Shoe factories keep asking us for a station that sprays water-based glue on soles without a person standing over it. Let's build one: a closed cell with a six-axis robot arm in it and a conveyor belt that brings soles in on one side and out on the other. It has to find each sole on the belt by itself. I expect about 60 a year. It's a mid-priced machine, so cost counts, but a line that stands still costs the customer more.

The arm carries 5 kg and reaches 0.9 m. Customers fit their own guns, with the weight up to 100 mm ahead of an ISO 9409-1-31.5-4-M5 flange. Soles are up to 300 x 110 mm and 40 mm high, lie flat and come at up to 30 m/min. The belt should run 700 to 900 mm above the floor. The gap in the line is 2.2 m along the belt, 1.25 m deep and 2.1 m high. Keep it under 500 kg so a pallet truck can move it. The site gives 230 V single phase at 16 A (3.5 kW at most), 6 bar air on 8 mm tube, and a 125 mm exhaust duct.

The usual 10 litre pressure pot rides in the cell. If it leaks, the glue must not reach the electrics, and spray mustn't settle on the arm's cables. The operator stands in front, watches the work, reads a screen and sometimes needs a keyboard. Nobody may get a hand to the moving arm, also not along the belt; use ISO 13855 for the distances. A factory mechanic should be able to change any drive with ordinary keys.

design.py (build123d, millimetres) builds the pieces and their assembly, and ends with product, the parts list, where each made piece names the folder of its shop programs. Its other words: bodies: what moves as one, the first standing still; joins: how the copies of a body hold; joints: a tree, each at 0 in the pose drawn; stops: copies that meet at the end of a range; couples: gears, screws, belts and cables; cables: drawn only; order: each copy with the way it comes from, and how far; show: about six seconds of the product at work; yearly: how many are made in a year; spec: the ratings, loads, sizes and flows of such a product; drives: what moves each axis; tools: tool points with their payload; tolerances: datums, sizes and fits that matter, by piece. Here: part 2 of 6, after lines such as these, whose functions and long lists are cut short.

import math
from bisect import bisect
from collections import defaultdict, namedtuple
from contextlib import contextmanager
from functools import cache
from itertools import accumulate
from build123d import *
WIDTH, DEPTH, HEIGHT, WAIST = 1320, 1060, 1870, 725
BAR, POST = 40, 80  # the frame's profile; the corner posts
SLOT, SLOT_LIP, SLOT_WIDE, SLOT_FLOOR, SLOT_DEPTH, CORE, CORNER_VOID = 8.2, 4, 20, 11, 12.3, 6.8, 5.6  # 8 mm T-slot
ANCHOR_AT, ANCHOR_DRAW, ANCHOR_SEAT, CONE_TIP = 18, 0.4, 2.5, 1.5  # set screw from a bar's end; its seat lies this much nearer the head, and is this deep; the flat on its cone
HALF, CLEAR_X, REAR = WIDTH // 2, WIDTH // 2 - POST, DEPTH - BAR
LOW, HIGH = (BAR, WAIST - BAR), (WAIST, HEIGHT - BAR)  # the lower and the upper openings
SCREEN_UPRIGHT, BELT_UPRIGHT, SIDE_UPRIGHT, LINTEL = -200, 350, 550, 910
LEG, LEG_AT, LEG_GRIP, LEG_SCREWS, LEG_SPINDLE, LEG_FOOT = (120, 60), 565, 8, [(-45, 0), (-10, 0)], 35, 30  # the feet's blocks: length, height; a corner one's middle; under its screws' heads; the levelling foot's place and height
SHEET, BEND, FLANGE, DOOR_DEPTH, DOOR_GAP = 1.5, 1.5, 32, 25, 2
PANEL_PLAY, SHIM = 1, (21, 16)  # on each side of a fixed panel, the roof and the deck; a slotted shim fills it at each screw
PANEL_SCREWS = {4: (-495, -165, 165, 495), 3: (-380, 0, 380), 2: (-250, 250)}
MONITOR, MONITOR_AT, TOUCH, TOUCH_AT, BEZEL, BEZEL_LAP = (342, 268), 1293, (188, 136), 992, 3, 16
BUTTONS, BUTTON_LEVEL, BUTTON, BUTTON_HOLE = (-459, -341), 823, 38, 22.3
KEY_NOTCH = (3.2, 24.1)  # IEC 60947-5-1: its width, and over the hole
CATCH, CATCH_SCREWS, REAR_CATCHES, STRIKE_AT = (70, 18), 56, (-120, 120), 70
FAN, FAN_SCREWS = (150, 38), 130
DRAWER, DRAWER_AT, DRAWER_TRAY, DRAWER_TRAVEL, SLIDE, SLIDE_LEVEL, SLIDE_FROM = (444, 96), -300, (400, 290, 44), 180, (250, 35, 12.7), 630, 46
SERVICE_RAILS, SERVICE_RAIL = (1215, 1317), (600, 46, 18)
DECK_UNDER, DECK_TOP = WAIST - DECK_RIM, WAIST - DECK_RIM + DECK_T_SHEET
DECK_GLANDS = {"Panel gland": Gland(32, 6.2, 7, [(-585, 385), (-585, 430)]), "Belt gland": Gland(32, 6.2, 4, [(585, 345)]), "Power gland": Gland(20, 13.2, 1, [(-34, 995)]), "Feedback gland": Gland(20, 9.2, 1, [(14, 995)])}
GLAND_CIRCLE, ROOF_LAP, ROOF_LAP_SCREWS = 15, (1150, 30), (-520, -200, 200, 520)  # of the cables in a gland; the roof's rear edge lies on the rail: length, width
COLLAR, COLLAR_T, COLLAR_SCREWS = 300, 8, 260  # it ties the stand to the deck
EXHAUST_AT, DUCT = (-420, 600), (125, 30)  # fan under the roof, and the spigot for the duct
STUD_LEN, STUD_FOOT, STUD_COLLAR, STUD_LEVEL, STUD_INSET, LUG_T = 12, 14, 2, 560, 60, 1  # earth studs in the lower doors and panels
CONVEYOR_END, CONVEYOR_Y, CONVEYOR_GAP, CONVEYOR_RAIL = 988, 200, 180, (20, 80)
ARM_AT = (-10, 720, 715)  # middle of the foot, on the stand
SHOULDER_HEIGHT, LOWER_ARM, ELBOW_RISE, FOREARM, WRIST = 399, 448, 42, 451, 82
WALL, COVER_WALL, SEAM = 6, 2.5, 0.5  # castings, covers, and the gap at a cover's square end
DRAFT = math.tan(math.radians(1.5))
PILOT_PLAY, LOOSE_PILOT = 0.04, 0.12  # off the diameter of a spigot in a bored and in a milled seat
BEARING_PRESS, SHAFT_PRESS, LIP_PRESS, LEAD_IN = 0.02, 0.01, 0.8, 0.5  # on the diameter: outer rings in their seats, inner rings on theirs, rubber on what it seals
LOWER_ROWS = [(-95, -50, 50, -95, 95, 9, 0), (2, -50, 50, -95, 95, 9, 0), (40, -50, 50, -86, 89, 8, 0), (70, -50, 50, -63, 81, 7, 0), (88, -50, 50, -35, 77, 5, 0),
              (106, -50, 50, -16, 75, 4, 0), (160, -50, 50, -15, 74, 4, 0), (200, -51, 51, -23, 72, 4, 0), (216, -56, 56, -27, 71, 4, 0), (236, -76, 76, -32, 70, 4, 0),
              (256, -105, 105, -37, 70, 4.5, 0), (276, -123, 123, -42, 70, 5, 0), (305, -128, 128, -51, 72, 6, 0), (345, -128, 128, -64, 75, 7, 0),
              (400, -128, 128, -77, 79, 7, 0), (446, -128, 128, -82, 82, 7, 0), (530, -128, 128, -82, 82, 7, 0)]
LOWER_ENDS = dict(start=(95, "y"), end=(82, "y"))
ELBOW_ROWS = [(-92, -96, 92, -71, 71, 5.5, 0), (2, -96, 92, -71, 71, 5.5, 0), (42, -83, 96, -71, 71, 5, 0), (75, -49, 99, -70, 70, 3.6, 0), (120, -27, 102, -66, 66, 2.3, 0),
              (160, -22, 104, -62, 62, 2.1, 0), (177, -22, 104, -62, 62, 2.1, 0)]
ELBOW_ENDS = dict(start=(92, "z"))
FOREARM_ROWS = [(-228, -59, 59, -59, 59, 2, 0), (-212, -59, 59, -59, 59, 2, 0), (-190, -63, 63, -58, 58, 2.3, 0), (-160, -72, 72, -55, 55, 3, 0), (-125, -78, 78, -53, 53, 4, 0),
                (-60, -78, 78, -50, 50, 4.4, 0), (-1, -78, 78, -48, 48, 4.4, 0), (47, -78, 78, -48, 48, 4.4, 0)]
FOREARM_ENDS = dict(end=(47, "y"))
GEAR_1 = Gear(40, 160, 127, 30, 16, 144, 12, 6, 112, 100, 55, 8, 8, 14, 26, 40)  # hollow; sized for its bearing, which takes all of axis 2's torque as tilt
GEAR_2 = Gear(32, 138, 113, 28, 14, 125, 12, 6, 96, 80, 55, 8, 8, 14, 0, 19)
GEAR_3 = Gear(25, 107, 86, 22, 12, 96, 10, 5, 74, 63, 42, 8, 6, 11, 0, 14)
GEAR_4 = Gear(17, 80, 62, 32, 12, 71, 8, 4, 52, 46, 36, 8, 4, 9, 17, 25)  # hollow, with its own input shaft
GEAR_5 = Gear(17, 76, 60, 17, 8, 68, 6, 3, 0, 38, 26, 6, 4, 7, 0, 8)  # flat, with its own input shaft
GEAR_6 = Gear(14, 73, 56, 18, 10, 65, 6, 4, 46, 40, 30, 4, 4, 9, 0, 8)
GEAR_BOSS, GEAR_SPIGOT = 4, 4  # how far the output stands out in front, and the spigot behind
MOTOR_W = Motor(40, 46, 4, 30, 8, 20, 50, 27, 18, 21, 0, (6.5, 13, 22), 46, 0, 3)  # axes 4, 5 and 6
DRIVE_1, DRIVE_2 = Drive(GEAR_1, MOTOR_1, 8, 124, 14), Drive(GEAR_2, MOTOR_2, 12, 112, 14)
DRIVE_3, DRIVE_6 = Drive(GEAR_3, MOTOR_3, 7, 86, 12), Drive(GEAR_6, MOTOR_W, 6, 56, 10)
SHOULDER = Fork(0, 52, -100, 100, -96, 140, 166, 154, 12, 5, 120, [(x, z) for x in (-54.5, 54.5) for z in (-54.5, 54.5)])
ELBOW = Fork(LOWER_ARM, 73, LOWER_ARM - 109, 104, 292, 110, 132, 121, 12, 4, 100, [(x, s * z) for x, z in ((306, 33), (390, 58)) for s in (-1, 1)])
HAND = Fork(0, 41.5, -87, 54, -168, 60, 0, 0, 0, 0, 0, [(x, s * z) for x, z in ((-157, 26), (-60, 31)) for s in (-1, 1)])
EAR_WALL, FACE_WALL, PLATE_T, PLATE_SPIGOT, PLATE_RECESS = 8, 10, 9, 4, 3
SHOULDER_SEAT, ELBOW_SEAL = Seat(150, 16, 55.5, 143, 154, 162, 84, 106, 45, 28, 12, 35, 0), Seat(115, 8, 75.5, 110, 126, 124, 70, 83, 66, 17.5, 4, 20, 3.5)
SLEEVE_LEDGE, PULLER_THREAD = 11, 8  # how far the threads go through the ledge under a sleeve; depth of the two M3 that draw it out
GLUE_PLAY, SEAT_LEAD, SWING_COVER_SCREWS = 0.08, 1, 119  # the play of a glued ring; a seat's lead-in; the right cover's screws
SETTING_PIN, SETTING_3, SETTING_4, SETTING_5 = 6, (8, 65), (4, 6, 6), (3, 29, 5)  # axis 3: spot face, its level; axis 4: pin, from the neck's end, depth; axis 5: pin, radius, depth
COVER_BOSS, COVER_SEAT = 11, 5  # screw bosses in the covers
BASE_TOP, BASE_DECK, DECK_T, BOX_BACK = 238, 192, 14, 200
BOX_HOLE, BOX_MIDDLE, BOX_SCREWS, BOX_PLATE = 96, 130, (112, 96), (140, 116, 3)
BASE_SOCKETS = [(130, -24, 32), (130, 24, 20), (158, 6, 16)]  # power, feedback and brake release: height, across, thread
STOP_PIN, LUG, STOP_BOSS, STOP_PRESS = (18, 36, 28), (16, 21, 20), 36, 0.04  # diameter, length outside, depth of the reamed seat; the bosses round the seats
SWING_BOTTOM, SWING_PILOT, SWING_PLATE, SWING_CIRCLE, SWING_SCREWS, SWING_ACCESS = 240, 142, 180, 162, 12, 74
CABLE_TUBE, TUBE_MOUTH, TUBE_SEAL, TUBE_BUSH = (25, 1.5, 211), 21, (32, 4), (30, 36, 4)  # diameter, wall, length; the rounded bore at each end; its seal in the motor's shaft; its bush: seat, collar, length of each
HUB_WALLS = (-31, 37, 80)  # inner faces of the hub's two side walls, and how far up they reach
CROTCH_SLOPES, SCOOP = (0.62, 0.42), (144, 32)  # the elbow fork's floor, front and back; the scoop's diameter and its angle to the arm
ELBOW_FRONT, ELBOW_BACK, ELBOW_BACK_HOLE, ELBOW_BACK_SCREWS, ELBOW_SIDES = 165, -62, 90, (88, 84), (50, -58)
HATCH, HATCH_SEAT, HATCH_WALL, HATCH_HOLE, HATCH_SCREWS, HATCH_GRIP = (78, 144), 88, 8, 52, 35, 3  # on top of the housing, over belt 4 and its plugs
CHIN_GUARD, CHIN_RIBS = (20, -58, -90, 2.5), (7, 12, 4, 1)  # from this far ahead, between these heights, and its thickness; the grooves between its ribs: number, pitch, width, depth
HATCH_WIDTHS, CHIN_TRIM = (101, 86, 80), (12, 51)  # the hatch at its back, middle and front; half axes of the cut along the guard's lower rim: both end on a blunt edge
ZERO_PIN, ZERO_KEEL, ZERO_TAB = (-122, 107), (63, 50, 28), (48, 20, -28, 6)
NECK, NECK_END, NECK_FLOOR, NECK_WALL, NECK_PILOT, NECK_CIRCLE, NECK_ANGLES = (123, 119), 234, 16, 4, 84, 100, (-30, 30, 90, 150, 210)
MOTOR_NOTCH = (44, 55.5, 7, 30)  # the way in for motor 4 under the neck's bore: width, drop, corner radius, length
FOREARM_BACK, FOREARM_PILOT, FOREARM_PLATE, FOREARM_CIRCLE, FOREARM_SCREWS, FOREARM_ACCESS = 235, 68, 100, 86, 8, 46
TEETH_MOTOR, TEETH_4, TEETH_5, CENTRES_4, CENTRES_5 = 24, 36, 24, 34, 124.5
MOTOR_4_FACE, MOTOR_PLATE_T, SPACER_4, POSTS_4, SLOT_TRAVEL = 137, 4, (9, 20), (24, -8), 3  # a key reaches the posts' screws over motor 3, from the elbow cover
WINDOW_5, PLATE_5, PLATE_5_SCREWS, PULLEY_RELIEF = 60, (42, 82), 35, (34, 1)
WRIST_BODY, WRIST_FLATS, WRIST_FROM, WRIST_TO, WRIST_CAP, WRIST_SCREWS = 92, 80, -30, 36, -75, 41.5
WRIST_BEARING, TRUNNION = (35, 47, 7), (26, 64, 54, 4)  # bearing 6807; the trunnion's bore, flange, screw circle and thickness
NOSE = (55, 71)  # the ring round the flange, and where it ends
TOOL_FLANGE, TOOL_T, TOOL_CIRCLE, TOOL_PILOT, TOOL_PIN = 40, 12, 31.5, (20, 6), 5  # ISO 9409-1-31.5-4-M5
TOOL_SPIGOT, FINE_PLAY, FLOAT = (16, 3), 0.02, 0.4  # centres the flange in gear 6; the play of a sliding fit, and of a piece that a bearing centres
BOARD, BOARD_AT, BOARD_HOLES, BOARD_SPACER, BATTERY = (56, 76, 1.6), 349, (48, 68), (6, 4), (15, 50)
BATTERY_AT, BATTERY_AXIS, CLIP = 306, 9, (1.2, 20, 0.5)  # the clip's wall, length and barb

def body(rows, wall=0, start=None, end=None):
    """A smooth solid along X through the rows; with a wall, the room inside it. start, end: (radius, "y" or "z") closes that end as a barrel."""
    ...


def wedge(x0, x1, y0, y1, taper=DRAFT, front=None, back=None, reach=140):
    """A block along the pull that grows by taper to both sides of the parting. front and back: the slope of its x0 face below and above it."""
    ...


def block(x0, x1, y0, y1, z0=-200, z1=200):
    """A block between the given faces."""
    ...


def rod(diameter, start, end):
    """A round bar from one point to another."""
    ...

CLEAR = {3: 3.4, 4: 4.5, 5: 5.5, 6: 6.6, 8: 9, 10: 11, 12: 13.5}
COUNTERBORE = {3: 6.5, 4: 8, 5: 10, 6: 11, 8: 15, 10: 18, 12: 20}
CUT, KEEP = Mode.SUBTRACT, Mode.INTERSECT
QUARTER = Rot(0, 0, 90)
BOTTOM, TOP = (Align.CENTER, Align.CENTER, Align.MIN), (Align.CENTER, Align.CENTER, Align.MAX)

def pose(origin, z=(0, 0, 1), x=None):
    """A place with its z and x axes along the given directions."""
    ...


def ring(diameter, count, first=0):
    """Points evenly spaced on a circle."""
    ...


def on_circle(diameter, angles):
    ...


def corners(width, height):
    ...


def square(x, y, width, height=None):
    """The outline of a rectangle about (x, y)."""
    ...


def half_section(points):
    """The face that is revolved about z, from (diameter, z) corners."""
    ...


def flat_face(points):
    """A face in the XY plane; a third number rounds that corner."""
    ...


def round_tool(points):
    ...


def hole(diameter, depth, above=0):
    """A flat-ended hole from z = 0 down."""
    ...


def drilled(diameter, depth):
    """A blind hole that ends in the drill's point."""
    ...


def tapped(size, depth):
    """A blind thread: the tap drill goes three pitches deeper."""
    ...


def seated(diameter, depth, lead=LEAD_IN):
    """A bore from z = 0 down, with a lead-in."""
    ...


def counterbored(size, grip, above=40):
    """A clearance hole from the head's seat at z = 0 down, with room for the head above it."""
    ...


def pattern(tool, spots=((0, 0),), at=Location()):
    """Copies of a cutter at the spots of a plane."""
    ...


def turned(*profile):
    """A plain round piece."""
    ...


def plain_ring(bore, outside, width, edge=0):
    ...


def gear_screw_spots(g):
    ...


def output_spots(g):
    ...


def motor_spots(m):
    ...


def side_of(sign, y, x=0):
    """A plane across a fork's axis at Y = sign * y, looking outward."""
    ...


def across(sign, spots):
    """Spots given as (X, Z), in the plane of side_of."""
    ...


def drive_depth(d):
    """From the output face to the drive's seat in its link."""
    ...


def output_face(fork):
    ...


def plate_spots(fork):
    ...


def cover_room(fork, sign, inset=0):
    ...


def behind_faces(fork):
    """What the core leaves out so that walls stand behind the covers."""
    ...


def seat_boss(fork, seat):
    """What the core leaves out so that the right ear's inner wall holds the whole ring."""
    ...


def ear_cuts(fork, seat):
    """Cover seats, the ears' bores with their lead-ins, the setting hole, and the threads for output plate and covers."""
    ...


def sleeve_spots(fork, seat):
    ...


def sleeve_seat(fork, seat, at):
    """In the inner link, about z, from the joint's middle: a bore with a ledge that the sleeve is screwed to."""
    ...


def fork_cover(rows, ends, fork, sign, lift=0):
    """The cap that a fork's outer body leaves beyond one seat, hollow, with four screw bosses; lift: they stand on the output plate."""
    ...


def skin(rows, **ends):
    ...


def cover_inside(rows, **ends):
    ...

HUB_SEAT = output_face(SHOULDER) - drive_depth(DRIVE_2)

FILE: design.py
def elbow_gap(grow=0):
    """The fork's gap with its ridged floor, and the scoop that takes the folded forearm."""
    diameter, angle = SCOOP
    s, c = math.sin(math.radians(angle)), math.cos(math.radians(angle))
    start = Vector(ELBOW.floor - 2 + s * diameter / 2, 0, -c * diameter / 2) + Vector(c, 0, s) * 20
    return [wedge(ELBOW.floor - 1.15 * grow, 600, -ELBOW.slot - grow * EAR_WALL / WALL, ELBOW.slot + grow * EAR_WALL / WALL, DRAFT, *CROTCH_SLOPES), rod(diameter + 2 * grow, start, start - Vector(c, 0, s) * 200)]


@cache
def lower_arm_outside():
    with BuildPart() as outside:
        add(skin(tuple(LOWER_ROWS), **LOWER_ENDS))
        for cut in elbow_gap():
            add(cut, mode=CUT)
    return outside.part


@cache
def lower_arm_room():
    left, right, top = HUB_WALLS
    with BuildPart() as room:
        add(body(LOWER_ROWS, WALL, **LOWER_ENDS))
        for cut in elbow_gap(WALL) + behind_faces(ELBOW) + [wedge(-120, top, -100, left), wedge(-120, top, right, 100), seat_boss(ELBOW, ELBOW_SEAL)]:
            add(cut, mode=CUT)
    return room.part


@cache
def make_lower_arm():
    cuts, threads = ear_cuts(ELBOW, ELBOW_SEAL)
    seat, (steps, sleeve_threads) = side_of(-1, HUB_SEAT), sleeve_seat(SHOULDER, SHOULDER_SEAT, side_of(1, 0))
    with BuildPart() as arm:
        add(lower_arm_outside())
        add(lower_arm_room(), mode=CUT)
        for cut in cuts + pattern(seated(DRIVE_2.hub, 24), at=seat) + steps + pattern(hole(GEAR_2.flange + 2, 0, 20), at=seat):
            add(cut, mode=CUT)
        add(threads + sleeve_threads + pattern(hole(GEAR_2.screw, 18), gear_screw_spots(GEAR_2), seat), mode=CUT)
        add(pattern(tapped(3, FACE_WALL + 2), corners(*BOARD_HOLES), side_of(1, ELBOW.face, BOARD_AT)), mode=CUT)
        add(rod(SETTING_PIN, (SHOULDER_SEAT.setting, HUB_WALLS[1] - 2, 0), (SHOULDER_SEAT.setting, SHOULDER.slot, 0)), mode=CUT)
    return arm.part


@cache
def make_arm_cover_left():
    return fork_cover(LOWER_ROWS, LOWER_ENDS, ELBOW, -1)


@cache
def make_arm_cover_right():
    with BuildPart() as cover:
        add(mirror(make_arm_cover_left(), Plane.XZ, mode=Mode.PRIVATE))
    return cover.part


# ---------------------------------------------------------------- elbow housing: X ahead from axis 3, Y up, gear on +Z
ELBOW_SEAT = output_face(ELBOW) - drive_depth(DRIVE_3)
NECK_PLANE = pose((ELBOW_FRONT, ELBOW_RISE, 0), (1, 0, 0), (0, 0, -1))  # its x is across, its y up
ELBOW_REAR = pose((ELBOW_BACK, 0, 0), (-1, 0, 0), (0, 1, 0))
HATCH_PLANE, HATCH_SPOTS = side_of(1, HATCH_SEAT, sum(HATCH) / 2), [(0, -HATCH_SCREWS), (0, HATCH_SCREWS)]


def elbow_outside():
    return skin(tuple(ELBOW_ROWS), **ELBOW_ENDS)


@cache
def elbow_room():
    left, right = ELBOW_SIDES
    with BuildPart() as room:
        add(body(ELBOW_ROWS, WALL, **ELBOW_ENDS))
        for z, way in ((left, 1), (right, -1)):
            add(Solid.make_cone(58, 62, 30, Plane((0, 0, z), z_dir=(0, 0, way))), mode=CUT)
        add([wedge(ELBOW_FRONT - 11, 250, -150, 150), wedge(-150, ELBOW_BACK + FACE_WALL, -150, 150)], mode=CUT)
        add(wedge(HATCH[0] - WALL, 250, HATCH_SEAT - HATCH_WALL, 200), mode=CUT)
    return room.part


def motor_notch():
    width, drop, radius, length = MOTOR_NOTCH
    return Solid.extrude(NECK_PLANE * flat_face([(-width / 2, 0), (-width / 2, -drop, radius), (width / 2, -drop, radius), (width / 2, 0)]), (-length, 0, 0))


@cache
def make_elbow_housing():
    steps, sleeve_threads = sleeve_seat(ELBOW, ELBOW_SEAL, pose((0, 0, 0), (0, 0, -1)))
    with BuildPart() as housing:
        add(elbow_outside())
        add(block(ELBOW_BACK, ELBOW_FRONT, -200, 200), mode=KEEP)
        add(elbow_room(), mode=CUT)
        for cut in (*pattern(seated(DRIVE_3.hub, 30), at=Pos(0, 0, ELBOW_SEAT)), rod(GEAR_3.flange + 2, (0, 0, ELBOW_SEAT), (0, 0, 80)), *steps,
                    rod(SETTING_PIN, (0, ELBOW_SEAL.setting, ELBOW_SIDES[1] + 3), (0, ELBOW_SEAL.setting, -ELBOW.slot)), rod(SETTING_3[0], (0, ELBOW_SEAL.setting, -SETTING_3[1]), (0, ELBOW_SEAL.setting, -ELBOW.slot)),
                    *pattern(seated(NECK_PILOT, 16), at=NECK_PLANE), motor_notch(), *pattern(hole(ELBOW_BACK_HOLE, FACE_WALL + 3), at=ELBOW_REAR),
                    block(*HATCH, HATCH_SEAT, 200), *pattern(hole(HATCH_HOLE, HATCH_WALL + 2), at=HATCH_PLANE)):
            add(cut, mode=CUT)
        add(pattern(hole(GEAR_3.screw, 14), gear_screw_spots(GEAR_3), Pos(0, 0, ELBOW_SEAT) * QUARTER) + pattern(tapped(5, 14), on_circle(NECK_CIRCLE, NECK_ANGLES), NECK_PLANE), mode=CUT)
        add(sleeve_threads + pattern(tapped(4, FACE_WALL + 3), corners(*ELBOW_BACK_SCREWS), ELBOW_REAR) + pattern(tapped(3, HATCH_WALL + 2), HATCH_SPOTS, HATCH_PLANE), mode=CUT)
    return housing.part


@cache
def make_elbow_cover():
    with BuildPart() as hollow:
        add(cover_inside(tuple(ELBOW_ROWS), **ELBOW_ENDS))
        add(pattern(hole(COVER_BOSS, 5, 60), corners(*ELBOW_BACK_SCREWS), ELBOW_REAR), mode=CUT)
    with BuildPart() as cover:
        add(elbow_outside())
        add(block(-150, ELBOW_BACK, -200, 200), mode=KEEP)
        add(hollow.part, mode=CUT)
        add(pattern(counterbored(4, COVER_SEAT + 1), corners(*ELBOW_BACK_SCREWS), ELBOW_REAR * Pos(0, 0, COVER_SEAT)), mode=CUT)
    return cover.part


@cache
def make_elbow_hatch():
    start, end = HATCH[0] + SEAM, HATCH[1] - SEAM
    side = [(k * (end - start) / 2, width / 2) for k, width in enumerate(HATCH_WIDTHS, -1)]
    with BuildPart() as hollow:
        add(cover_inside(tuple(ELBOW_ROWS), **ELBOW_ENDS))
        add(block(start + COVER_WALL, end - COVER_WALL, HATCH_SEAT - 5, 200, -HATCH_HOLE / 2, HATCH_HOLE / 2), mode=KEEP)
    with BuildPart() as hatch:
        add(elbow_outside())
        extrude(HATCH_PLANE * flat_face(side + [(x, -y) for x, y in side[::-1]]), 50, mode=KEEP)
        add(hollow.part, mode=CUT)
        add(pattern(counterbored(3, HATCH_GRIP + 1), HATCH_SPOTS, HATCH_PLANE * Pos(0, 0, HATCH_GRIP)), mode=CUT)
    return hatch.part


@cache
def make_chin_guard():
    """The ribbed band under the elbow housing's chin."""
    (ahead, top, bottom, thickness), (count, pitch, width, depth) = CHIN_GUARD, CHIN_RIBS
    with BuildPart() as grooves:
        with BuildSketch(Plane.YZ):
            with GridLocations(0, pitch, 1, count):
                Rectangle(300, width)
        extrude(amount=130)
        add(body(ELBOW_ROWS, depth - thickness, **ELBOW_ENDS), mode=CUT)
    with BuildPart() as guard:
        add(body(ELBOW_ROWS, -thickness, **ELBOW_ENDS))
        add(block(ahead, 120, bottom, top, -61, 61), mode=KEEP)
        add(Pos(0.1, -0.1) * elbow_outside(), mode=CUT)
        add(grooves.part, mode=CUT)
        with BuildSketch(Plane(side_of(1, bottom, ahead))):
            Ellipse(*CHIN_TRIM)
        extrude(amount=2 * thickness, both=True, mode=CUT)
    return guard.part


# ---------------------------------------------------------------- forearm: X ahead to axis 5, Z up
FOREARM_REAR = pose((FOREARM_BACK - FOREARM, 0, 0), (-1, 0, 0), (0, 1, 0))
PLATE_5_SPOTS = [(0, -PLATE_5_SCREWS), (0, PLATE_5_SCREWS)]


@cache
def forearm_outside():
    (tip, length, width), back = ZERO_KEEL, FOREARM_BACK - FOREARM
    vee = lambda x, low: Wire.make_polygon([(x, -1, -low), (x, 1, -low), (x, width / 2, 13 - low), (x, -width / 2, 13 - low)])
    with BuildPart() as outside:
        add(skin(tuple(FOREARM_ROWS), **FOREARM_ENDS))
        add(Solid.make_loft([vee(back - 8, tip), vee(back + length / 2, tip), vee(back + length, tip - 10)], ruled=True))
        add(wedge(HAND.floor, 100, -HAND.slot, HAND.slot), mode=CUT)
    return outside.part


@cache
def forearm_room():
    with BuildPart() as room:
        add(body(FOREARM_ROWS, WALL - 1, **FOREARM_ENDS))
        for cut in behind_faces(HAND) + [wedge(HAND.floor - 5, 100, -100, 100), wedge(-300, FOREARM_BACK - FOREARM + 11, -100, 100)]:
            add(cut, mode=CUT)
    return room.part


@cache
def make_forearm():
    with BuildPart() as forearm:
        add(forearm_outside())
        add(block(-300, FOREARM_BACK - FOREARM, -100, 100), mode=CUT)
        add(forearm_room(), mode=CUT)
        for cut in (cover_room(HAND, -1), cover_room(HAND, 1), *pattern(seated(HAND.bore, HAND.face), at=side_of(-1, HAND.face)), rod(WRIST_BEARING[0] + 9, (0, 0, 0), (0, 60, 0)), rod(WINDOW_5, (-CENTRES_5, -60, 0), (-CENTRES_5, 60, 0)),
                    rod(FOREARM_ACCESS, (HAND.floor - 10, 0, 0), (HAND.floor + 2, 0, 0)), *pattern(seated(FOREARM_PILOT, 15), at=FOREARM_REAR), *pattern(hole(SETTING_5[0], 15), [(SETTING_5[1], 0)], side_of(1, HAND.face))):
            add(cut, mode=CUT)
        threads = pattern(hole(5, 15), ring(FOREARM_CIRCLE, FOREARM_SCREWS, 22.5), FOREARM_REAR) + pattern(hole(3, 15), gear_screw_spots(GEAR_5), side_of(-1, HAND.face))
        threads += pattern(hole(4, 13), PLATE_5_SPOTS, side_of(-1, HAND.face, -CENTRES_5)) + pattern(hole(3, 15), ring(TRUNNION[2], 4, 45), side_of(1, HAND.face))
        for sign in (-1, 1):
            threads += pattern(hole(4, 15), across(sign, HAND.cover_screws), side_of(sign, HAND.face))
        add(threads, mode=CUT)
    return forearm.part


@cache
def make_zero_tab():
    """It is bonded to the front of the right ear, and stands clear of the cover."""
    reach, width, level, thickness = ZERO_TAB
    with BuildPart() as tab:
        add(block(25, reach, HAND.slot + 2, HAND.slot + 2 + width, level - thickness / 2, level + thickness / 2))
        add(Pos(0.1, 0, -0.1) * skin(tuple(FOREARM_ROWS), **FOREARM_ENDS), mode=CUT)
        add(rod(2 * FOREARM_ENDS["end"][0], (0, HAND.face - SEAM, 0), (0, 100, 0)), mode=CUT)
    return tab.part


@cache
def make_wrist_side_cover():
    """The same piece on both sides, with a relief over motor 5's pulley."""
    diameter, depth = PULLEY_RELIEF
    with BuildPart() as relief:
        add(body(FOREARM_ROWS, COVER_WALL - depth, **FOREARM_ENDS))
        add(rod(diameter, (-CENTRES_5, -HAND.face, 0), (-CENTRES_5, -100, 0)), mode=KEEP)
    with BuildPart() as cover:
        add(fork_cover(FOREARM_ROWS, FOREARM_ENDS, HAND, -1))
        add(relief.part, mode=CUT)
    return cover.part


# ---------------------------------------------------------------- wrist: z along axis 6, y along axis 5, about the wrist's centre
WRIST_SEAT = HAND.face - GEAR_5.nose_len  # the output of gear 5
WRIST_BEARING_SEAT = WRIST_FLATS / 2 - WRIST_BEARING[2]
WRIST_SPOTS = [(-WRIST_SCREWS, 0), (WRIST_SCREWS, 0)]
WRIST_BODY_PROFILE = [(DRIVE_6.hub, WRIST_FROM, LEAD_IN), (WRIST_BODY, WRIST_FROM), (WRIST_BODY, WRIST_TO), (DRIVE_6.hub, WRIST_TO, LEAD_IN)]
WRIST_HEADS = 30  # seat of the screws that go into gear 5


@cache
def make_wrist_body():
    left, right = side_of(-1, WRIST_FLATS / 2), side_of(1, WRIST_FLATS / 2)
    with BuildPart() as wrist:
        revolve(half_section(WRIST_BODY_PROFILE), Axis.Z)
        add(block(-60, 60, -WRIST_FLATS / 2, WRIST_FLATS / 2), mode=KEEP)
        add(pattern(seated(GEAR_5.boss + PILOT_PLAY, WRIST_FLATS / 2 - WRIST_SEAT), at=left) + pattern(seated(WRIST_BEARING[1] - BEARING_PRESS, WRIST_BEARING[2]), at=right), mode=CUT)
        add(pattern(drilled(*SETTING_5[::2]), [(0, -SETTING_5[1])], right), mode=CUT)
        add([rod(WRIST_BEARING[1] - 4, (0, 0, 0), (0, 60, 0)), rod(GEAR_5.out_circle + 9, (0, -WRIST_HEADS, 0), (0, 0, 0))], mode=CUT)
        add(pattern(hole(CLEAR[4], 14), output_spots(GEAR_5), left), mode=CUT)
        add(pattern(tapped(GEAR_6.screw, 10), gear_screw_spots(GEAR_6), Pos(0, 0, WRIST_TO) * QUARTER) + pattern(tapped(3, 7), WRIST_SPOTS, Pos(0, 0, WRIST_TO)), mode=CUT)
        add(pattern(tapped(3, 7), WRIST_SPOTS, pose((0, 0, WRIST_FROM), (0, 0, -1))), mode=CUT)
    return wrist.part


def wrist_shell(outside, inside, flat):
    """A cap of revolution with the wrist body's two flats; flat: the half width of its room."""
    with BuildPart() as room:
        revolve(half_section(inside), Axis.Z)
        add(block(-60, 60, -flat, flat), mode=KEEP)
    with BuildPart() as shell:
        with BuildSketch(Plane.XZ):
            with BuildLine():
                Spline(*[(d / 2, z) for d, z in outside[:-2]], tangents=((0, math.copysign(1, outside[1][1])), (-1, 0)))
                Polyline(*[(d / 2, z) for d, z in outside[-3:] + outside[:1]])
            make_face()
        revolve(axis=Axis.Z)
        add(block(-60, 60, -WRIST_FLATS / 2, WRIST_FLATS / 2), mode=KEEP)
        add(room.part, mode=CUT)
    return shell.part


def screw_notches(seat):
    """Both screws of a wrist cover lie in notches that are open to the side."""
    width = COUNTERBORE[3]
    with BuildPart() as notch:
        with BuildSketch():
            SlotCenterPoint((WRIST_SCREWS + width, 0), (WRIST_SCREWS, 0), width)
        extrude(amount=40)
        add(pattern(hole(CLEAR[3], COVER_SEAT), [(WRIST_SCREWS, 0)]))
    return [notch.part.moved(seat * Rot(0, 0, turn)) for turn in (0, 180)]


@cache
def make_nose_cover():
    ring_d, end = NOSE
    with BuildPart() as nose:
        add(wrist_shell([(WRIST_BODY, WRIST_TO), (88, 52), (78, 63), (ring_d + 6, end - 3), (0, end - 3), (0, WRIST_TO)], [(0, WRIST_TO), (74.2, WRIST_TO), (74.2, 57), (59, 64), (59, 66.5), (0, 66.5)], 37.5))
        add(rod(ring_d, (0, 0, 66.5), (0, 0, end)))
        add(rod(TOOL_FLANGE + 2, (0, 0, 60), (0, 0, end)), mode=CUT)
        add(screw_notches(Pos(0, 0, WRIST_TO + COVER_SEAT)), mode=CUT)
    return nose.part


@cache
def make_wrist_cap():
    with BuildPart() as cap:
        add(wrist_shell([(WRIST_BODY, WRIST_FROM), (86, -48), (66, -68), (30, WRIST_CAP), (0, WRIST_CAP), (0, WRIST_FROM)], [(0, WRIST_FROM), (73, WRIST_FROM), (73, -54), (58, -67), (34, WRIST_CAP + COVER_WALL), (0, WRIST_CAP + COVER_WALL)], 37))
        add(screw_notches(pose((0, 0, WRIST_FROM - COVER_SEAT), (0, 0, -1))), mode=CUT)
    return cap.part


TOOL_FLANGE_PROFILE = [(TOOL_FLANGE, 0, LEAD_IN), (TOOL_FLANGE, TOOL_T, LEAD_IN), (TOOL_PILOT[0], TOOL_T, 0.3), (TOOL_PILOT[0], TOOL_T - TOOL_PILOT[1]), (10, TOOL_T - TOOL_PILOT[1]),
                       (10, -TOOL_SPIGOT[1]), (TOOL_SPIGOT[0] - FINE_PLAY, -TOOL_SPIGOT[1], LEAD_IN), (TOOL_SPIGOT[0] - FINE_PLAY, 0)]


@cache
def make_tool_flange():
    """ISO 9409-1-31.5-4-M5. Its spigot centres it on the gear; the pin hole goes through, and a diamond pin in its back half clocks it."""
    with BuildPart() as flange:
        revolve(half_section(TOOL_FLANGE_PROFILE), Axis.Z)
        with PolarLocations(TOOL_CIRCLE / 2, 4, 45):
            Hole(5 / 2)
        with Locations((TOOL_CIRCLE / 2, 0)):
            Hole(TOOL_PIN / 2)
        add(pattern(round_tool([(0, 10), (7.5, 10), (7.5, 0), (CLEAR[4], 0), (CLEAR[4], -10), (0, -10)]), output_spots(GEAR_6), Pos(0, 0, TOOL_T - 4.5)), mode=CUT)
    return flange.part


# ---------------------------------------------------------------- turned pieces of the joints, about z
def motor_flange_profile(d):
    """z = 0 is the seat in the link."""
    g, m = d.gear, d.motor
    return [(m.pilot, -d.hub_len, LEAD_IN), (d.hub - (PILOT_PLAY if d is DRIVE_6 else LOOSE_PILOT), -d.hub_len, LEAD_IN), (d.hub - (PILOT_PLAY if d is DRIVE_6 else LOOSE_PILOT), 0), (g.flange, 0, LEAD_IN), (g.flange, d.rim, LEAD_IN),
            (g.spigot + PILOT_PLAY, d.rim, LEAD_IN), (g.spigot + PILOT_PLAY, d.rim - GEAR_SPIGOT - 0.5), (m.pilot, d.rim - GEAR_SPIGOT - 0.5)]


def motor_thread(d):
    return 7 if d is DRIVE_6 else 2 * d.motor.screw + 1


@cache
def motor_flange(d):
    with BuildPart() as flange:
        revolve(half_section(motor_flange_profile(d)), Axis.Z)
        with Locations(*gear_screw_spots(d.gear)):
            Hole(CLEAR[d.gear.screw] / 2)
        add(pattern(tapped(d.motor.screw, motor_thread(d)), [(x, -y) for x, y in motor_spots(d.motor)], pose((0, 0, -d.hub_len), (0, 0, -1))), mode=CUT)
    return flange.part


def make_motor_flange_40():
    return motor_flange(DRIVE_1)


def make_motor_flange_32():
    return motor_flange(DRIVE_2)


def make_motor_flange_25():
    return motor_flange(DRIVE_3)


def make_motor_flange_14():
    return motor_flange(DRIVE_6)


def output_plate_profile(fork, g):
    """z = 0 is the seat on the ear."""
    return [(20, PLATE_T, LEAD_IN), (20, PLATE_RECESS - PLATE_SPIGOT), (g.boss + PILOT_PLAY, PLATE_RECESS - PLATE_SPIGOT), (g.boss + PILOT_PLAY, -PLATE_SPIGOT, LEAD_IN),
            (fork.bore - LOOSE_PILOT, -PLATE_SPIGOT, LEAD_IN), (fork.bore - LOOSE_PILOT, 0), (fork.plate, 0, LEAD_IN), (fork.plate, PLATE_T, LEAD_IN)]


def output_plate(fork, g):
    with BuildPart() as plate:
        revolve(half_section(output_plate_profile(fork, g)), Axis.Z)
        with Locations(*output_spots(g)):
            Hole(CLEAR[g.out_screw] / 2)
        add(pattern(counterbored(fork.screw, 10), plate_spots(fork), Pos(0, 0, PLATE_T - fork.screw)), mode=CUT)
        if fork is SHOULDER:
            with Locations(*fork.cover_screws):
                Hole(4 / 2)
    return plate.part


@cache
def make_shoulder_plate():
    return output_plate(SHOULDER, GEAR_2)


@cache
def make_elbow_plate():
    return output_plate(ELBOW, GEAR_3)


OUTPUT_1 = BASE_DECK - 4 + drive_depth(DRIVE_1)  # height of gear 1's output face
SWING_PLATE_TOP = OUTPUT_1 - SWING_BOTTOM + 12
TUBE_TOP = SWING_PLATE_TOP - 2  # the cable tube stops on a ledge, which also keeps the cables off its edge
SWING_PLATE_PROFILE = [(TUBE_MOUTH, SWING_PLATE_TOP, 1), (TUBE_MOUTH, TUBE_TOP, 0.3), (CABLE_TUBE[0] + GLUE_PLAY, TUBE_TOP), (CABLE_TUBE[0] + GLUE_PLAY, OUTPUT_1 - SWING_BOTTOM, LEAD_IN),
                       (GEAR_1.boss + PILOT_PLAY, OUTPUT_1 - SWING_BOTTOM), (GEAR_1.boss + PILOT_PLAY, OUTPUT_1 - SWING_BOTTOM - PLATE_RECESS, LEAD_IN),
                       (GEAR_1.nose + 3, OUTPUT_1 - SWING_BOTTOM - PLATE_RECESS), (GEAR_1.nose + 3, -10, LEAD_IN), (SWING_PLATE, -10, LEAD_IN), (SWING_PLATE, 0, LEAD_IN), (SWING_PILOT - LOOSE_PILOT, 0), (SWING_PILOT - LOOSE_PILOT, SWING_PLATE_TOP, 1)]


@cache
def make_swing_plate():
    """Between the swing's foot (z = 0) and the output of gear 1."""
    with BuildPart() as plate:
        revolve(half_section(SWING_PLATE_PROFILE), Axis.Z)
        with Locations(*output_spots(GEAR_1)):
            Hole(CLEAR[GEAR_1.out_screw] / 2)
        with PolarLocations(SWING_CIRCLE / 2, SWING_SCREWS, 15):
            Hole(CLEAR[6] / 2)
    return plate.part


def make_cable_tube():
    diameter, wall, length = CABLE_TUBE
    return plain_ring(diameter - 2 * wall, diameter, length)


TUBE_BUSH_PROFILE = [(TUBE_MOUTH, -TUBE_BUSH[2], 1), (TUBE_BUSH[1], -TUBE_BUSH[2], LEAD_IN), (TUBE_BUSH[1], 0), (TUBE_BUSH[0] + 0.08, 0), (TUBE_BUSH[0] + 0.08, TUBE_BUSH[2], LEAD_IN),
                     (CABLE_TUBE[0] + 0.3, TUBE_BUSH[2], 1), (CABLE_TUBE[0] + 0.3, -1.5), (TUBE_MOUTH, -1.5, 0.3)]


def make_tube_bush():
    """Pressed into the end of motor 1 (z = 0), it guides the cable tube's lower end and covers its edge."""
    return turned(*TUBE_BUSH_PROFILE)


def make_tube_seal():
    """Keeps the gear's grease out of the hollow shaft."""
    outside, width = TUBE_SEAL
    return turned((CABLE_TUBE[0] - LIP_PRESS, 0), (outside + 0.3, 0, LEAD_IN), (outside + 0.3, width), (CABLE_TUBE[0] + 2, width))


def sleeve_profile(fork, seat):
    outside = fork.sleeve - FINE_PLAY * (fork is SHOULDER)
    return [(seat.sleeve_bore, 0, LEAD_IN), (outside, 0, LEAD_IN), (outside, seat.sleeve_len, LEAD_IN), (seat.sleeve_bore, seat.sleeve_len, LEAD_IN)]


def puller_spots(fork, seat):
    return ring((fork.sleeve + seat.sleeve_bore) / 2, 2)


def sleeve(fork, seat):
    """It is screwed to the inner link through its wall, and comes out through the ear's ring by two puller threads."""
    with BuildPart() as tube:
        revolve(half_section(sleeve_profile(fork, seat)), Axis.Z)
        add(pattern(counterbored(3, seat.sleeve_len), sleeve_spots(fork, seat), Pos(0, 0, seat.sleeve_len - seat.sunk)), mode=CUT)
        add(pattern(tapped(3, PULLER_THREAD), puller_spots(fork, seat), Pos(0, 0, seat.sleeve_len)), mode=CUT)
    return tube.part


@cache
def make_shoulder_sleeve():
    return sleeve(SHOULDER, SHOULDER_SEAT)


@cache
def make_elbow_sleeve():
    return sleeve(ELBOW, ELBOW_SEAL)


NECK_LEN = NECK_END - ELBOW_FRONT
NECK_PROFILE = [(GEAR_4.shaft + 15, -4, LEAD_IN), (NECK_PILOT - LOOSE_PILOT, -4, LEAD_IN), (NECK_PILOT - LOOSE_PILOT, 0), (NECK[0], 0), (NECK[1], NECK_LEN, LEAD_IN), (NECK[1] - 2 * NECK_WALL, NECK_LEN, LEAD_IN),
                (NECK[1] - 2 * NECK_WALL, NECK_FLOOR), (GEAR_4.spigot + PILOT_PLAY, NECK_FLOOR, LEAD_IN), (GEAR_4.spigot + PILOT_PLAY, NECK_FLOOR - GEAR_SPIGOT - 0.5), (GEAR_4.shaft + 15, NECK_FLOOR - GEAR_SPIGOT - 0.5)]
POST_4_SPOTS = [(-POSTS_4[0], POSTS_4[1]), POSTS_4]
NECK_SETTING = pose((0, NECK[1] / 2 + 1, NECK_LEN - SETTING_4[1]), (0, 1, 0))
PLATE_SETTING = pose((0, FOREARM_PLATE / 2, NECK_END - SETTING_4[1] - FOREARM_BACK), (0, 1, 0))

@cache
def make_neck():
    """The cup that lengthens the elbow housing and carries the drive of axis 4; z = 0 is its seat."""
    with BuildPart() as neck:
        revolve(half_section(NECK_PROFILE), Axis.Z)
        add(pattern(hole(CLEAR[5], NECK_FLOOR), on_circle(NECK_CIRCLE, NECK_ANGLES), Pos(0, 0, NECK_FLOOR)), mode=CUT)
        add(pattern(tapped(GEAR_4.screw, 10), gear_screw_spots(GEAR_4), Pos(0, 0, NECK_FLOOR)), mode=CUT)
        add(pattern(tapped(4, 8), [(x, -y) for x, y in POST_4_SPOTS], pose((0, 0, -4), (0, 0, -1))), mode=CUT)
        add(pattern(hole(SETTING_4[0], NECK_WALL + 2), at=NECK_SETTING), mode=CUT)
    return neck.part


FOREARM_PLATE_PROFILE = [(GEAR_4.bore, 4, 1), (GEAR_4.bore, -10), (GEAR_4.boss + PILOT_PLAY, -10), (GEAR_4.boss + PILOT_PLAY, -10 - PLATE_RECESS, LEAD_IN), (FOREARM_PLATE, -10 - PLATE_RECESS, LEAD_IN),
                         (FOREARM_PLATE, 0, LEAD_IN), (FOREARM_PILOT - PILOT_PLAY, 0), (FOREARM_PILOT - PILOT_PLAY, 4, LEAD_IN)]


@cache
def make_forearm_plate():
    """Between the forearm's back (z = 0) and the output of gear 4."""
    with BuildPart() as plate:
        revolve(half_section(FOREARM_PLATE_PROFILE), Axis.Z)
        with Locations(*output_spots(GEAR_4)):
            Hole(CLEAR[GEAR_4.out_screw] / 2)
        with PolarLocations(FOREARM_CIRCLE / 2, FOREARM_SCREWS, 22.5):
            Hole(CLEAR[5] / 2)
        add(pattern(drilled(*SETTING_4[::2]), at=PLATE_SETTING), mode=CUT)
    return plate.part


TRUNNION_END = WRIST_BEARING_SEAT - HAND.face
TRUNNION_PROFILE = [(TRUNNION[0], TRUNNION_END, 1), (WRIST_BEARING[0] - FINE_PLAY, TRUNNION_END, LEAD_IN), (WRIST_BEARING[0] - FINE_PLAY, TRUNNION_END + WRIST_BEARING[2] + 0.3), (WRIST_BEARING[0] + 3, TRUNNION_END + WRIST_BEARING[2] + 0.3),
                    (WRIST_BEARING[0] + 3, -10), (WRIST_BEARING[0] + 9 - FLOAT, -10, LEAD_IN), (WRIST_BEARING[0] + 9 - FLOAT, 0), (TRUNNION[1], 0, LEAD_IN), (TRUNNION[1], TRUNNION[3], LEAD_IN), (TRUNNION[0], TRUNNION[3], 2)]


@cache
def make_trunnion():
    """It slides into the bearing, which centres it on gear 5's axis before its screws are tightened."""
    with BuildPart() as trunnion:
        revolve(half_section(TRUNNION_PROFILE), Axis.Z)
        with Locations(*ring(TRUNNION[2], 4, 45), (SETTING_5[1], 0)):
            Hole(CLEAR[3] / 2)
    return trunnion.part


def stop_profile(diameter, outside, depth):
    """A steel stop, pressed into its casting up to z = 0. It bears the drive's peak torque; in a crash at full speed the pin bends and is replaced."""
    return [(0, 1 - depth), (diameter + STOP_PRESS, 1 - depth, 1), (diameter + STOP_PRESS, outside, 1), (0, outside)]


def make_stop_pin():
    return turned(*stop_profile(*STOP_PIN))


def make_stop_lug():
    return turned(*stop_profile(*LUG))


def make_spacer(bore, outside, length):
    return plain_ring(bore, outside, length)


def motor_plate(outline, slots):
    """A plate with the small motor's face about its origin, and two slots that tension the belt."""
    with BuildPart() as plate:
        with BuildSketch():
            add(flat_face(outline))
            Circle(MOTOR_W.pilot / 2 + 0.2, mode=CUT)
            with Locations(*slots):
                SlotCenterToCenter(SLOT_TRAVEL, CLEAR[4], mode=CUT)
            with Locations(*motor_spots(MOTOR_W)):
                Circle(MOTOR_W.screw / 2, mode=CUT)
        extrude(amount=MOTOR_PLATE_T)
    return plate.part


@cache
def make_motor_plate_4():
    """Its x points up, toward axis 4; the harness passes between its two ears."""
    up, wide = CENTRES_4 + POSTS_4[1], POSTS_4[0] + 6
    half = [(-20.5, 20.5, 4), (up - 7, 20.5, 2), (up - 7, wide, 3), (up + 7, wide, 3), (up + 7, wide - 12, 3), (up - 3, wide - 12, 2)]
    return motor_plate([(x, -y, r) for x, y, r in half] + half[::-1], [(up, -POSTS_4[0]), (up, POSTS_4[0])])


@cache
def make_motor_plate_5():
    return motor_plate([(x, y, 4) for x, y in square(0, 0, *PLATE_5)], PLATE_5_SPOTS)


@cache
def make_connector_plate():
    *size, thickness = BOX_PLATE
    with BuildPart() as plate:
        with BuildSketch():
            RectangleRounded(*size, 12)
            with Locations(*corners(*BOX_SCREWS)):
                Circle(CLEAR[5] / 2, mode=CUT)
            for height, side, thread in BASE_SOCKETS:
                with Locations((height - BOX_MIDDLE, side)):
                    Circle(thread / 2 + 0.2, mode=CUT)
        extrude(amount=thickness)
    return plate.part


CABLE_HOOD, HOOD_FOOT, HOOD_SPOTS = (46.5, -64, 18, 174.5), 3, [(-58, -20), (58, -20)]  # half its width, front, back, top; its two feet
HOOD_AT = Pos(ARM_AT[0], DECK_GLANDS["Power gland"].places[0][1], DECK_TOP)


@cache
def make_cable_hood():
    """Over the arm's cables between base and deck, open toward the base; the deck's top is at z = 0, and the glands at y = 0."""
    half, front, back, top = CABLE_HOOD
    with BuildPart() as hood:
        add(block(-half, half, front, back, STUD_COLLAR, top))
        add(block(-half - 20, half + 20, -30, -10, STUD_COLLAR, STUD_COLLAR + HOOD_FOOT))
        add(block(COVER_WALL - half, half - COVER_WALL, front - 1, back - COVER_WALL, 0, top - COVER_WALL), mode=CUT)
        add(pattern(hole(CLEAR[5], 0, 10), HOOD_SPOTS), mode=CUT)
    return hood.part


def make_round_socket(thread):
    """A keyed bulkhead socket with its plug, outside on +z."""
    return turned((0, -14), (thread, -14, 1), (thread, 0), (thread + 6, 0), (thread + 6, 4), (thread + 2, 4), (thread + 2, 26), (thread - 6, 32), (0, 32))


def make_release_button(thread):
    """A sunk push button, outside on +z."""
    return turned((0, -14), (thread, -14, 1), (thread, 0), (thread + 4, 0), (thread + 4, 6), (thread - 2, 6), (thread - 2, 4), (0, 4))


def make_blanking_plug(diameter):
    return turned((0, 1.5), (diameter + 6, 1.5), (diameter + 6, 0), (diameter + LIP_PRESS, 0), (diameter + LIP_PRESS, -6, 1), (diameter - 5, -6), (diameter - 5, -0.5), (0, -0.5))


DAMPER_SECTION = [(0, 0), (34, 0), (34, 3), (22, 12), (14, 12), (0, 3)]  # ahead and up, on the swing's floor
DAMPER_LEN, DAMPER_AT = 100, 52


@cache
def make_shoulder_damper():
    with BuildPart() as damper:
        extrude(flat_face(DAMPER_SECTION), DAMPER_LEN / 2, both=True)
    return damper.part


@cache
def make_encoder_board():
    *size, thickness = BOARD
    with BuildPart() as board:
        with BuildSketch():
            Rectangle(*size)
            with Locations(*corners(*BOARD_HOLES)):
                Circle(3.2 / 2, mode=CUT)
        extrude(amount=thickness)
    return board.part


def make_encoder_battery():
    """A cell in shrink sleeve, lying along y."""
    diameter, length = BATTERY
    with BuildPart() as battery:
        with Locations((0, 0, BATTERY_AXIS)):
            Cylinder(diameter / 2, length, rotation=(90, 0, 0))
    return battery.part


def make_battery_clip():
    (wall, length, barb), radius = CLIP, BATTERY[0] / 2
    with BuildPart() as clip:
        with BuildSketch(Plane.XZ):
            Rectangle(12, 3, align=(Align.CENTER, Align.MIN))
            with Locations((0, BATTERY_AXIS)):
                Circle(radius + wall)
                Circle(radius, mode=CUT)
            mouth = BATTERY_AXIS + math.sqrt(radius ** 2 - (radius - barb) ** 2)
            Polygon((barb - radius, mouth), (radius - barb, mouth), (2 * radius, mouth + 2 * radius), (-2 * radius, mouth + 2 * radius), align=None, mode=CUT)
        extrude(amount=length / 2, both=True)
    return clip.part


@cache
def rounded_box(width, height, depth, radius=2):
    """The case of a bought unit, standing on z = 0."""
    with BuildPart() as case:
        with BuildSketch():
            RectangleRounded(width, height, radius)
        extrude(amount=depth)
    return case.part


# ================================================================ frame: sections in the XY plane, bars along z about their middle
def t_slot(x, y, turn):
    """The outline of a slot whose mouth is at (x, y), in a face that looks along the angle turn; it runs anticlockwise round the bar."""
    flank = SLOT_DEPTH - (SLOT_WIDE - SLOT_FLOOR) / 2
    half = [(0, -SLOT / 2), (-SLOT_LIP, -SLOT / 2), (-SLOT_LIP, -SLOT_WIDE / 2), (-flank, -SLOT_WIDE / 2), (-SLOT_DEPTH, -SLOT_FLOOR / 2)]
    c, s = round(math.cos(math.radians(turn))), round(math.sin(math.radians(turn)))
    return [(x + c * u - s * v, y + s * u + c * v) for u, v in half + [(u, -v) for u, v in half[::-1]]]


Section = namedtuple("Section", "outline voids bores")  # bores: (x, y, diameter)
H2, VOID_AT, EDGE = BAR / 2, BAR / 2 - 2.2 - CORNER_VOID / 2, 2
BAR_SECTION = Section([(-H2, -H2, EDGE), *t_slot(0, -H2, 270), (H2, -H2, EDGE), *t_slot(H2, 0, 0), (H2, H2, EDGE), *t_slot(0, H2, 90), (-H2, H2, EDGE), *t_slot(-H2, 0, 180)],
                      [square(x, y, CORNER_VOID) for x, y in corners(2 * VOID_AT, 2 * VOID_AT)], [(0, 0, CORE)])
REAR_POST_SECTION = Section([(-BAR, -H2, EDGE), *t_slot(-H2, -H2, 270), *t_slot(H2, -H2, 270), (BAR, -H2, EDGE), *t_slot(BAR, 0, 0), (BAR, H2, EDGE), *t_slot(H2, H2, 90), *t_slot(-H2, H2, 90), (-BAR, H2, EDGE), *t_slot(-BAR, 0, 180)],
                            [square(x, y, CORNER_VOID) for x, y in corners(BAR + 2 * VOID_AT, 2 * VOID_AT)] + [[(-7, -17), (7, -17), (7, -11), (13, -5), (13, 5), (7, 11), (7, 17), (-7, 17), (-7, 11), (-13, 5), (-13, -5), (-7, -11)]],
                            [(-H2, 0, CORE), (H2, 0, CORE)])
# The rounded post stands about the middle of its arc, with the arc toward +x and -y.
CORNER_POST_SECTION = Section([(-BAR, -BAR, EDGE), *t_slot(-H2, -BAR, 270), (BAR, -BAR, BAR), *t_slot(BAR, H2, 0), (BAR, BAR, EDGE), *t_slot(H2, BAR, 90), (0, BAR, EDGE), (0, 0), (-BAR, 0, EDGE), *t_slot(-BAR, -H2, 180)],
                              [[(-7, -37), (37, -37, 37), (37, 7), (31, 7), (24.5, 13.5), (24.5, 24.5), (13.5, 24.5), (7, 31), (7, 37), (3, 37), (3, -3), (-37, -3), (-37, -7), (-31, -7), (-24.5, -13.5), (-24.5, -24.5), (-13.5, -24.5), (-7, -31)]]
                              + [square(x, y, CORNER_VOID) for x, y in ((-H2 - VOID_AT, -H2 - VOID_AT), (H2 + VOID_AT, H2 + VOID_AT))], [])


@cache
def section_face(name):
    section = SECTIONS[name]
    with BuildSketch() as sketch:
        add(flat_face(section.outline))
        for void in section.voids:
            add(flat_face(void), mode=CUT)
        for x, y, diameter in section.bores:
            with Locations((x, y)):
                Circle(diameter / 2, mode=CUT)
    return sketch.sketch


@cache
def frame_bar(length):
    """A 40 x 40 bar with a thread for the anchor's set screw near each end, in the slot on +y."""
    with BuildPart() as bar:
        extrude(section_face("bar"), length / 2, both=True)
        add([rod(6, (0, H2, s * (length / 2 - ANCHOR_AT)), (0, 0, s * (length / 2 - ANCHOR_AT))) for s in (-1, 1)], mode=CUT)
    return bar.part


def make_long_rail():
    return frame_bar(2 * CLEAR_X)


def make_side_rail():
    return frame_bar(REAR - POST)


def make_upper_upright():
    return frame_bar(HIGH[1] - HIGH[0])


def make_lower_upright():
    return frame_bar(LOW[1] - LOW[0])


def make_lintel():
    return frame_bar(BELT_UPRIGHT - H2 - POST)


def make_floor_member():
    return frame_bar(WIDTH - 2 * BAR)


@cache
def make_corner_post():
    with BuildPart() as post:
        extrude(section_face("corner post"), HEIGHT)
    return post.part


@cache
def make_rear_post():
    with BuildPart() as post:
        extrude(section_face("rear post"), HEIGHT)
    return post.part


@cache
def make_corner_cap():
    with BuildPart() as cap:
        extrude(flat_face([(-BAR, -BAR, EDGE), (BAR, -BAR, BAR), (BAR, BAR, EDGE), (0, BAR, EDGE), (0, 0, 1), (-BAR, 0, EDGE)]), SHEET)
    return cap.part


def make_rear_cap():
    return rounded_box(POST, BAR, SHEET, EDGE)


@cache
def make_anchor():
    """T-anchor: z = 0 is the face of the bar that it hooks into, and its shank points to +z. The set screw's cone bears on the far flank of its seat, and so draws it in."""
    with BuildPart() as anchor:
        Cylinder(CORE / 2 - 0.05, ANCHOR_AT + 7, align=BOTTOM)
        Cylinder(SLOT / 2 - 0.1, SLOT_LIP, align=TOP)
        with Locations((0, 0, -SLOT_LIP)):
            Cylinder(8, 3.5, align=TOP)
        add(pattern(round_tool([(0, 0), (2 * ANCHOR_SEAT, 0), (0, -ANCHOR_SEAT)]), at=pose((0, CORE / 2 - 0.05, ANCHOR_AT - ANCHOR_DRAW), (0, 1, 0))), mode=CUT)
    return anchor.part


@cache
def make_hammer_nut():
    """M5, for an 8 mm slot that runs along y; z = 0 is the bar's face."""
    with BuildPart() as nut:
        with Locations((0, 0, -SLOT_LIP)):
            Box(16, SLOT - 0.4, 3.6, align=TOP)
            Cylinder(8, 3.6, align=TOP, mode=KEEP)
            Cylinder(SLOT / 2 - 0.2, 3, align=BOTTOM)
        Hole(5 / 2)
    return nut.part


@cache
def make_spring_nut():
    """A hammer nut with a spring, drawn as a plain pin, that bears on the slot's floor and keeps it in place."""
    with BuildPart() as nut:
        add(make_hammer_nut())
        add(rod(2.4, (4.1, 0, -SLOT_LIP - 3), (4.1, 0, -SLOT_DEPTH)))
    return nut.part


@cache
def make_shim():
    """Its slot opens toward +x. Shims are chosen at assembly; all are drawn 1 thick"""
    length, width = SHIM
    with BuildPart() as shim:
        with BuildSketch():
            with Locations((-1.5, 0)):
                RectangleRounded(length, width, 2)
            with Locations((length / 2, 0)):
                SlotCenterToCenter(length, CLEAR[5], mode=CUT)
        extrude(amount=PANEL_PLAY)
    return shim.part


@cache
def make_slot_nut():
    """M8, slid in from the bar's end."""
    with BuildPart() as nut:
        extrude(Plane.XZ * flat_face([(-9.5, -SLOT_LIP), (-9.5, -7.5), (-6, -11), (6, -11), (9.5, -7.5), (9.5, -SLOT_LIP)]), 11, both=True)
        Hole(8 / 2)
    return nut.part


@cache
def make_foot_block():
    """It hangs under a bar (z = 0), with its levelling foot on +x."""
    length, height = LEG
    with BuildPart() as leg:
        add(block(-length / 2, length / 2, -H2, H2, 0, height))
        add(pattern(counterbored(5, LEG_GRIP + 1, height), LEG_SCREWS, Pos(0, 0, LEG_GRIP)), mode=CUT)
        add(pattern(tapped(12, 28), [(LEG_SPINDLE, 0)], Pos(0, 0, height)), mode=CUT)
    return leg.part


def make_levelling_foot():
    """With its lock nut, as one piece; z = 0 is the block's underside"""
    return turned((0, -24), (12, -24, 1), (12, 0), (19, 0), (19, 7), (12, 7), (12, 14), (24, 14), (40, 20), (40, LEG_FOOT), (0, LEG_FOOT))


# ================================================================ sheet metal: the outside at z = 0, flanges toward -z
SIDES = {"right": 0, "top": 90, "left": 180, "bottom": 270}


def tray(width, height, flanges, thickness=SHEET, cuts=(), holes=(), hole_size=CLEAR[5]):
    """A folded panel. flanges: depth by side; cuts: its openings; holes: (side, along it, from the face) through the flanges."""
    radius = max(BEND, thickness)
    outer = radius + thickness
    x0, x1, y0, y1 = [s * (size / 2 - outer * (side in flanges)) for side, s, size in (("left", -1, width), ("right", 1, width), ("bottom", -1, height), ("top", 1, height))]
    face, folded = Face(Wire.make_polygon([(x0, y0), (x1, y0), (x1, y1), (x0, y1)]), [cut.outer_wire() for cut in cuts]), []
    with BuildPart() as panel:
        for side, depth in flanges.items():
            edge, spans = {"right": (x1, (y0, y1)), "top": (y1, (-x1, -x0)), "left": (-x0, (-y1, -y0)), "bottom": (-y0, (x0, x1))}[side]
            with BuildSketch(Plane.XZ.offset(-spans[0]), mode=Mode.PRIVATE) as section:
                with BuildLine():
                    RadiusArc((edge, 0), (edge + outer, -outer), outer)
                    Polyline((edge + outer, -outer), (edge + outer, -depth), (edge + radius, -depth), (edge + radius, -outer))
                    RadiusArc((edge + radius, -outer), (edge, -thickness), -radius)
                    Line((edge, -thickness), (edge, 0))
                make_face()
            flange = Solid.extrude(section.sketch.face(), (0, spans[1] - spans[0], 0))
            drills = [rod(hole_size, (edge, along, -deep), (edge + outer, along, -deep)) for where, along, deep in holes if where == side]
            folded.append((flange.cut(*drills) if drills else flange).rotate(Axis.Z, SIDES[side]))
        add([Solid.extrude(face, (0, 0, -thickness)), *folded])
    return panel.part


def openings(rounds=(), boxes=()):
    """Holes (x, y, diameter) and windows (x, y, width, height, corner radius)."""
    faces = [Pos(x, y) * Face(Wire.make_circle(d / 2)) for x, y, d in rounds]
    return faces + [flat_face([(*p, r) for p in square(x, y, w, h)]) for x, y, w, h, r in boxes]


def keyed_hole(x, y):
    """For a switch that is turned: its lug lies in the notch."""
    width, over = KEY_NOTCH
    with BuildSketch() as opening:
        with Locations((x, y)):
            Circle(BUTTON_HOLE / 2)
            Rectangle(width, over - BUTTON_HOLE / 2, align=(Align.CENTER, Align.MIN))
    return opening.face()


def size_of(u, z):
    return u[1] - u[0], z[1] - z[0]


def middle(span):
    return (span[0] + span[1]) / 2


def fitted(opening):
    return [size - 2 * PANEL_PLAY for size in opening]


def panel_screws(height):
    return PANEL_SCREWS[4 if height > 1000 else 3 if height > 800 else 2]


def panel(u, z, cuts=()):
    """A fixed panel that fills an opening, screwed through its upright flanges."""
    width, height = size_of(u, z)
    return tray(*fitted((width, height)), dict.fromkeys(SIDES, FLANGE), cuts=cuts, holes=[(side, along, H2) for side in ("left", "right") for along in panel_screws(height)])


SCREEN_BAY, GLASS_BAY, LEFT_BAY, RIGHT_BAY = (-CLEAR_X, SCREEN_UPRIGHT - H2), (SCREEN_UPRIGHT + H2, CLEAR_X), (-CLEAR_X, -H2), (H2, CLEAR_X)
BELT_BAY, SIDE_BAY, SIDE_FRONT_BAY, SIDE_REAR_BAY = (POST, BELT_UPRIGHT - H2), (BELT_UPRIGHT + H2, REAR), (POST, SIDE_UPRIGHT - H2), (SIDE_UPRIGHT + H2, REAR)
OVER_BELT = (LINTEL + H2, HIGH[1])
INLET, AIR_INLET, ISOLATOR_AT, PENDANT_AT, SELECTOR_AT = (-180, -200), (-50, -50), (-180, 270), (-240, -60), (-240, 270)  # mains gland, air coupling, main switch, pendant socket and mode selector in the rear panel


def screen_studs(size):
    return corners(size[0] - 4 * BEZEL_LAP, size[1] - BEZEL_LAP)


@cache
def make_screen_panel():
    screens = [(MONITOR, MONITOR_AT - middle(HIGH)), (TOUCH, TOUCH_AT - middle(HIGH))]
    return panel(SCREEN_BAY, HIGH, openings([(x - middle(SCREEN_BAY), BUTTON_LEVEL - middle(HIGH), BUTTON_HOLE) for x in BUTTONS] + [(x, y + at, CLEAR[4]) for size, at in screens for x, y in screen_studs(size)],
                                           [(0, at, size[0] - 2 * BEZEL_LAP, size[1] - 2 * BEZEL_LAP, 2) for size, at in screens]))


@cache
def make_drawer_panel():
    top = size_of(LEFT_BAY, LOW)[1] / 2
    with BuildPart() as sheet:
        add(panel(LEFT_BAY, LOW))
        add(block(-DRAWER[0] / 2, DRAWER[0] / 2, top - DRAWER[1], top + 1), mode=CUT)
    return sheet.part


@cache
def make_rear_panel():
    return panel(RIGHT_BAY, LOW)


@cache
def make_inlet_panel():
    return panel(RIGHT_BAY, LOW, openings([(*INLET, 20.4), (*AIR_INLET, 16.4), (*PENDANT_AT, 20.4)]) + [keyed_hole(*ISOLATOR_AT), keyed_hole(*SELECTOR_AT)])


@cache
def make_belt_panel():
    return panel(BELT_BAY, OVER_BELT)


@cache
def make_side_panel():
    return panel(SIDE_BAY, HIGH)


@cache
def make_service_rail():
    length, width, depth = SERVICE_RAIL
    return tray(length, width, {"top": depth, "bottom": depth})


INSIDE = (WIDTH - 2 * BAR, DEPTH - 2 * BAR)
SIDE_SCREWS = [(side, along) for side in ("left", "right") for along in (-380, -60, 380)]
LEAF_SWITCHES = [middle(GLASS_BAY) + s * (STRIKE_AT + DOOR_GAP / 2) for s in (-1, 1)]
ROOF_SCREWS, SWITCH_SCREWS = SIDE_SCREWS + [("bottom", -400), ("bottom", -125)], [("bottom", x + s * CATCH_SCREWS / 2) for x in LEAF_SWITCHES for s in (-1, 1)]
DECK_SCREWS = SIDE_SCREWS + [(side, along) for side in ("bottom", "top") for along in (-300, 300)]
CONVEYOR_RAIL_Y = (CONVEYOR_Y - (CONVEYOR_GAP + CONVEYOR_RAIL[0]) / 2, CONVEYOR_Y + (CONVEYOR_GAP + CONVEYOR_RAIL[0]) / 2)
ROOF_LAP_SPOTS = [(x, INSIDE[1] / 2 + H2) for x in ROOF_LAP_SCREWS]
GLUE_OUTLET, AIR_OUTLET = (-520, 680), (-470, 600)  # where the gun's two hoses are plugged in


@cache
def make_roof():
    """Three flanges hang inside the rails, and its rear edge lies on the fourth; with the opening of the exhaust."""
    (x, y), (length, lap) = (EXHAUST_AT[0], EXHAUST_AT[1] - DEPTH / 2), ROOF_LAP
    rounds = [(x, y, DUCT[0] - 2)] + [(x + u, y + v, CLEAR[4]) for u, v in corners(FAN_SCREWS, FAN_SCREWS)]
    with BuildPart() as roof:
        add(tray(*fitted(INSIDE), dict.fromkeys(("left", "right", "bottom"), FLANGE + SHEET), cuts=openings(rounds), holes=[(*s, H2 + SHEET) for s in ROOF_SCREWS + SWITCH_SCREWS]))
        add(block(-length / 2, length / 2, INSIDE[1] / 2 - PANEL_PLAY, INSIDE[1] / 2 + lap, -SHEET, 0))
        add(pattern(hole(CLEAR[5], SHEET), ROOF_LAP_SPOTS), mode=CUT)
    return roof.part


COLLAR_SPOTS = [(i * COLLAR_SCREWS / 2, k * COLLAR_SCREWS / 2) for i in (-1, 0, 1) for k in (-1, 0, 1) if i or k]
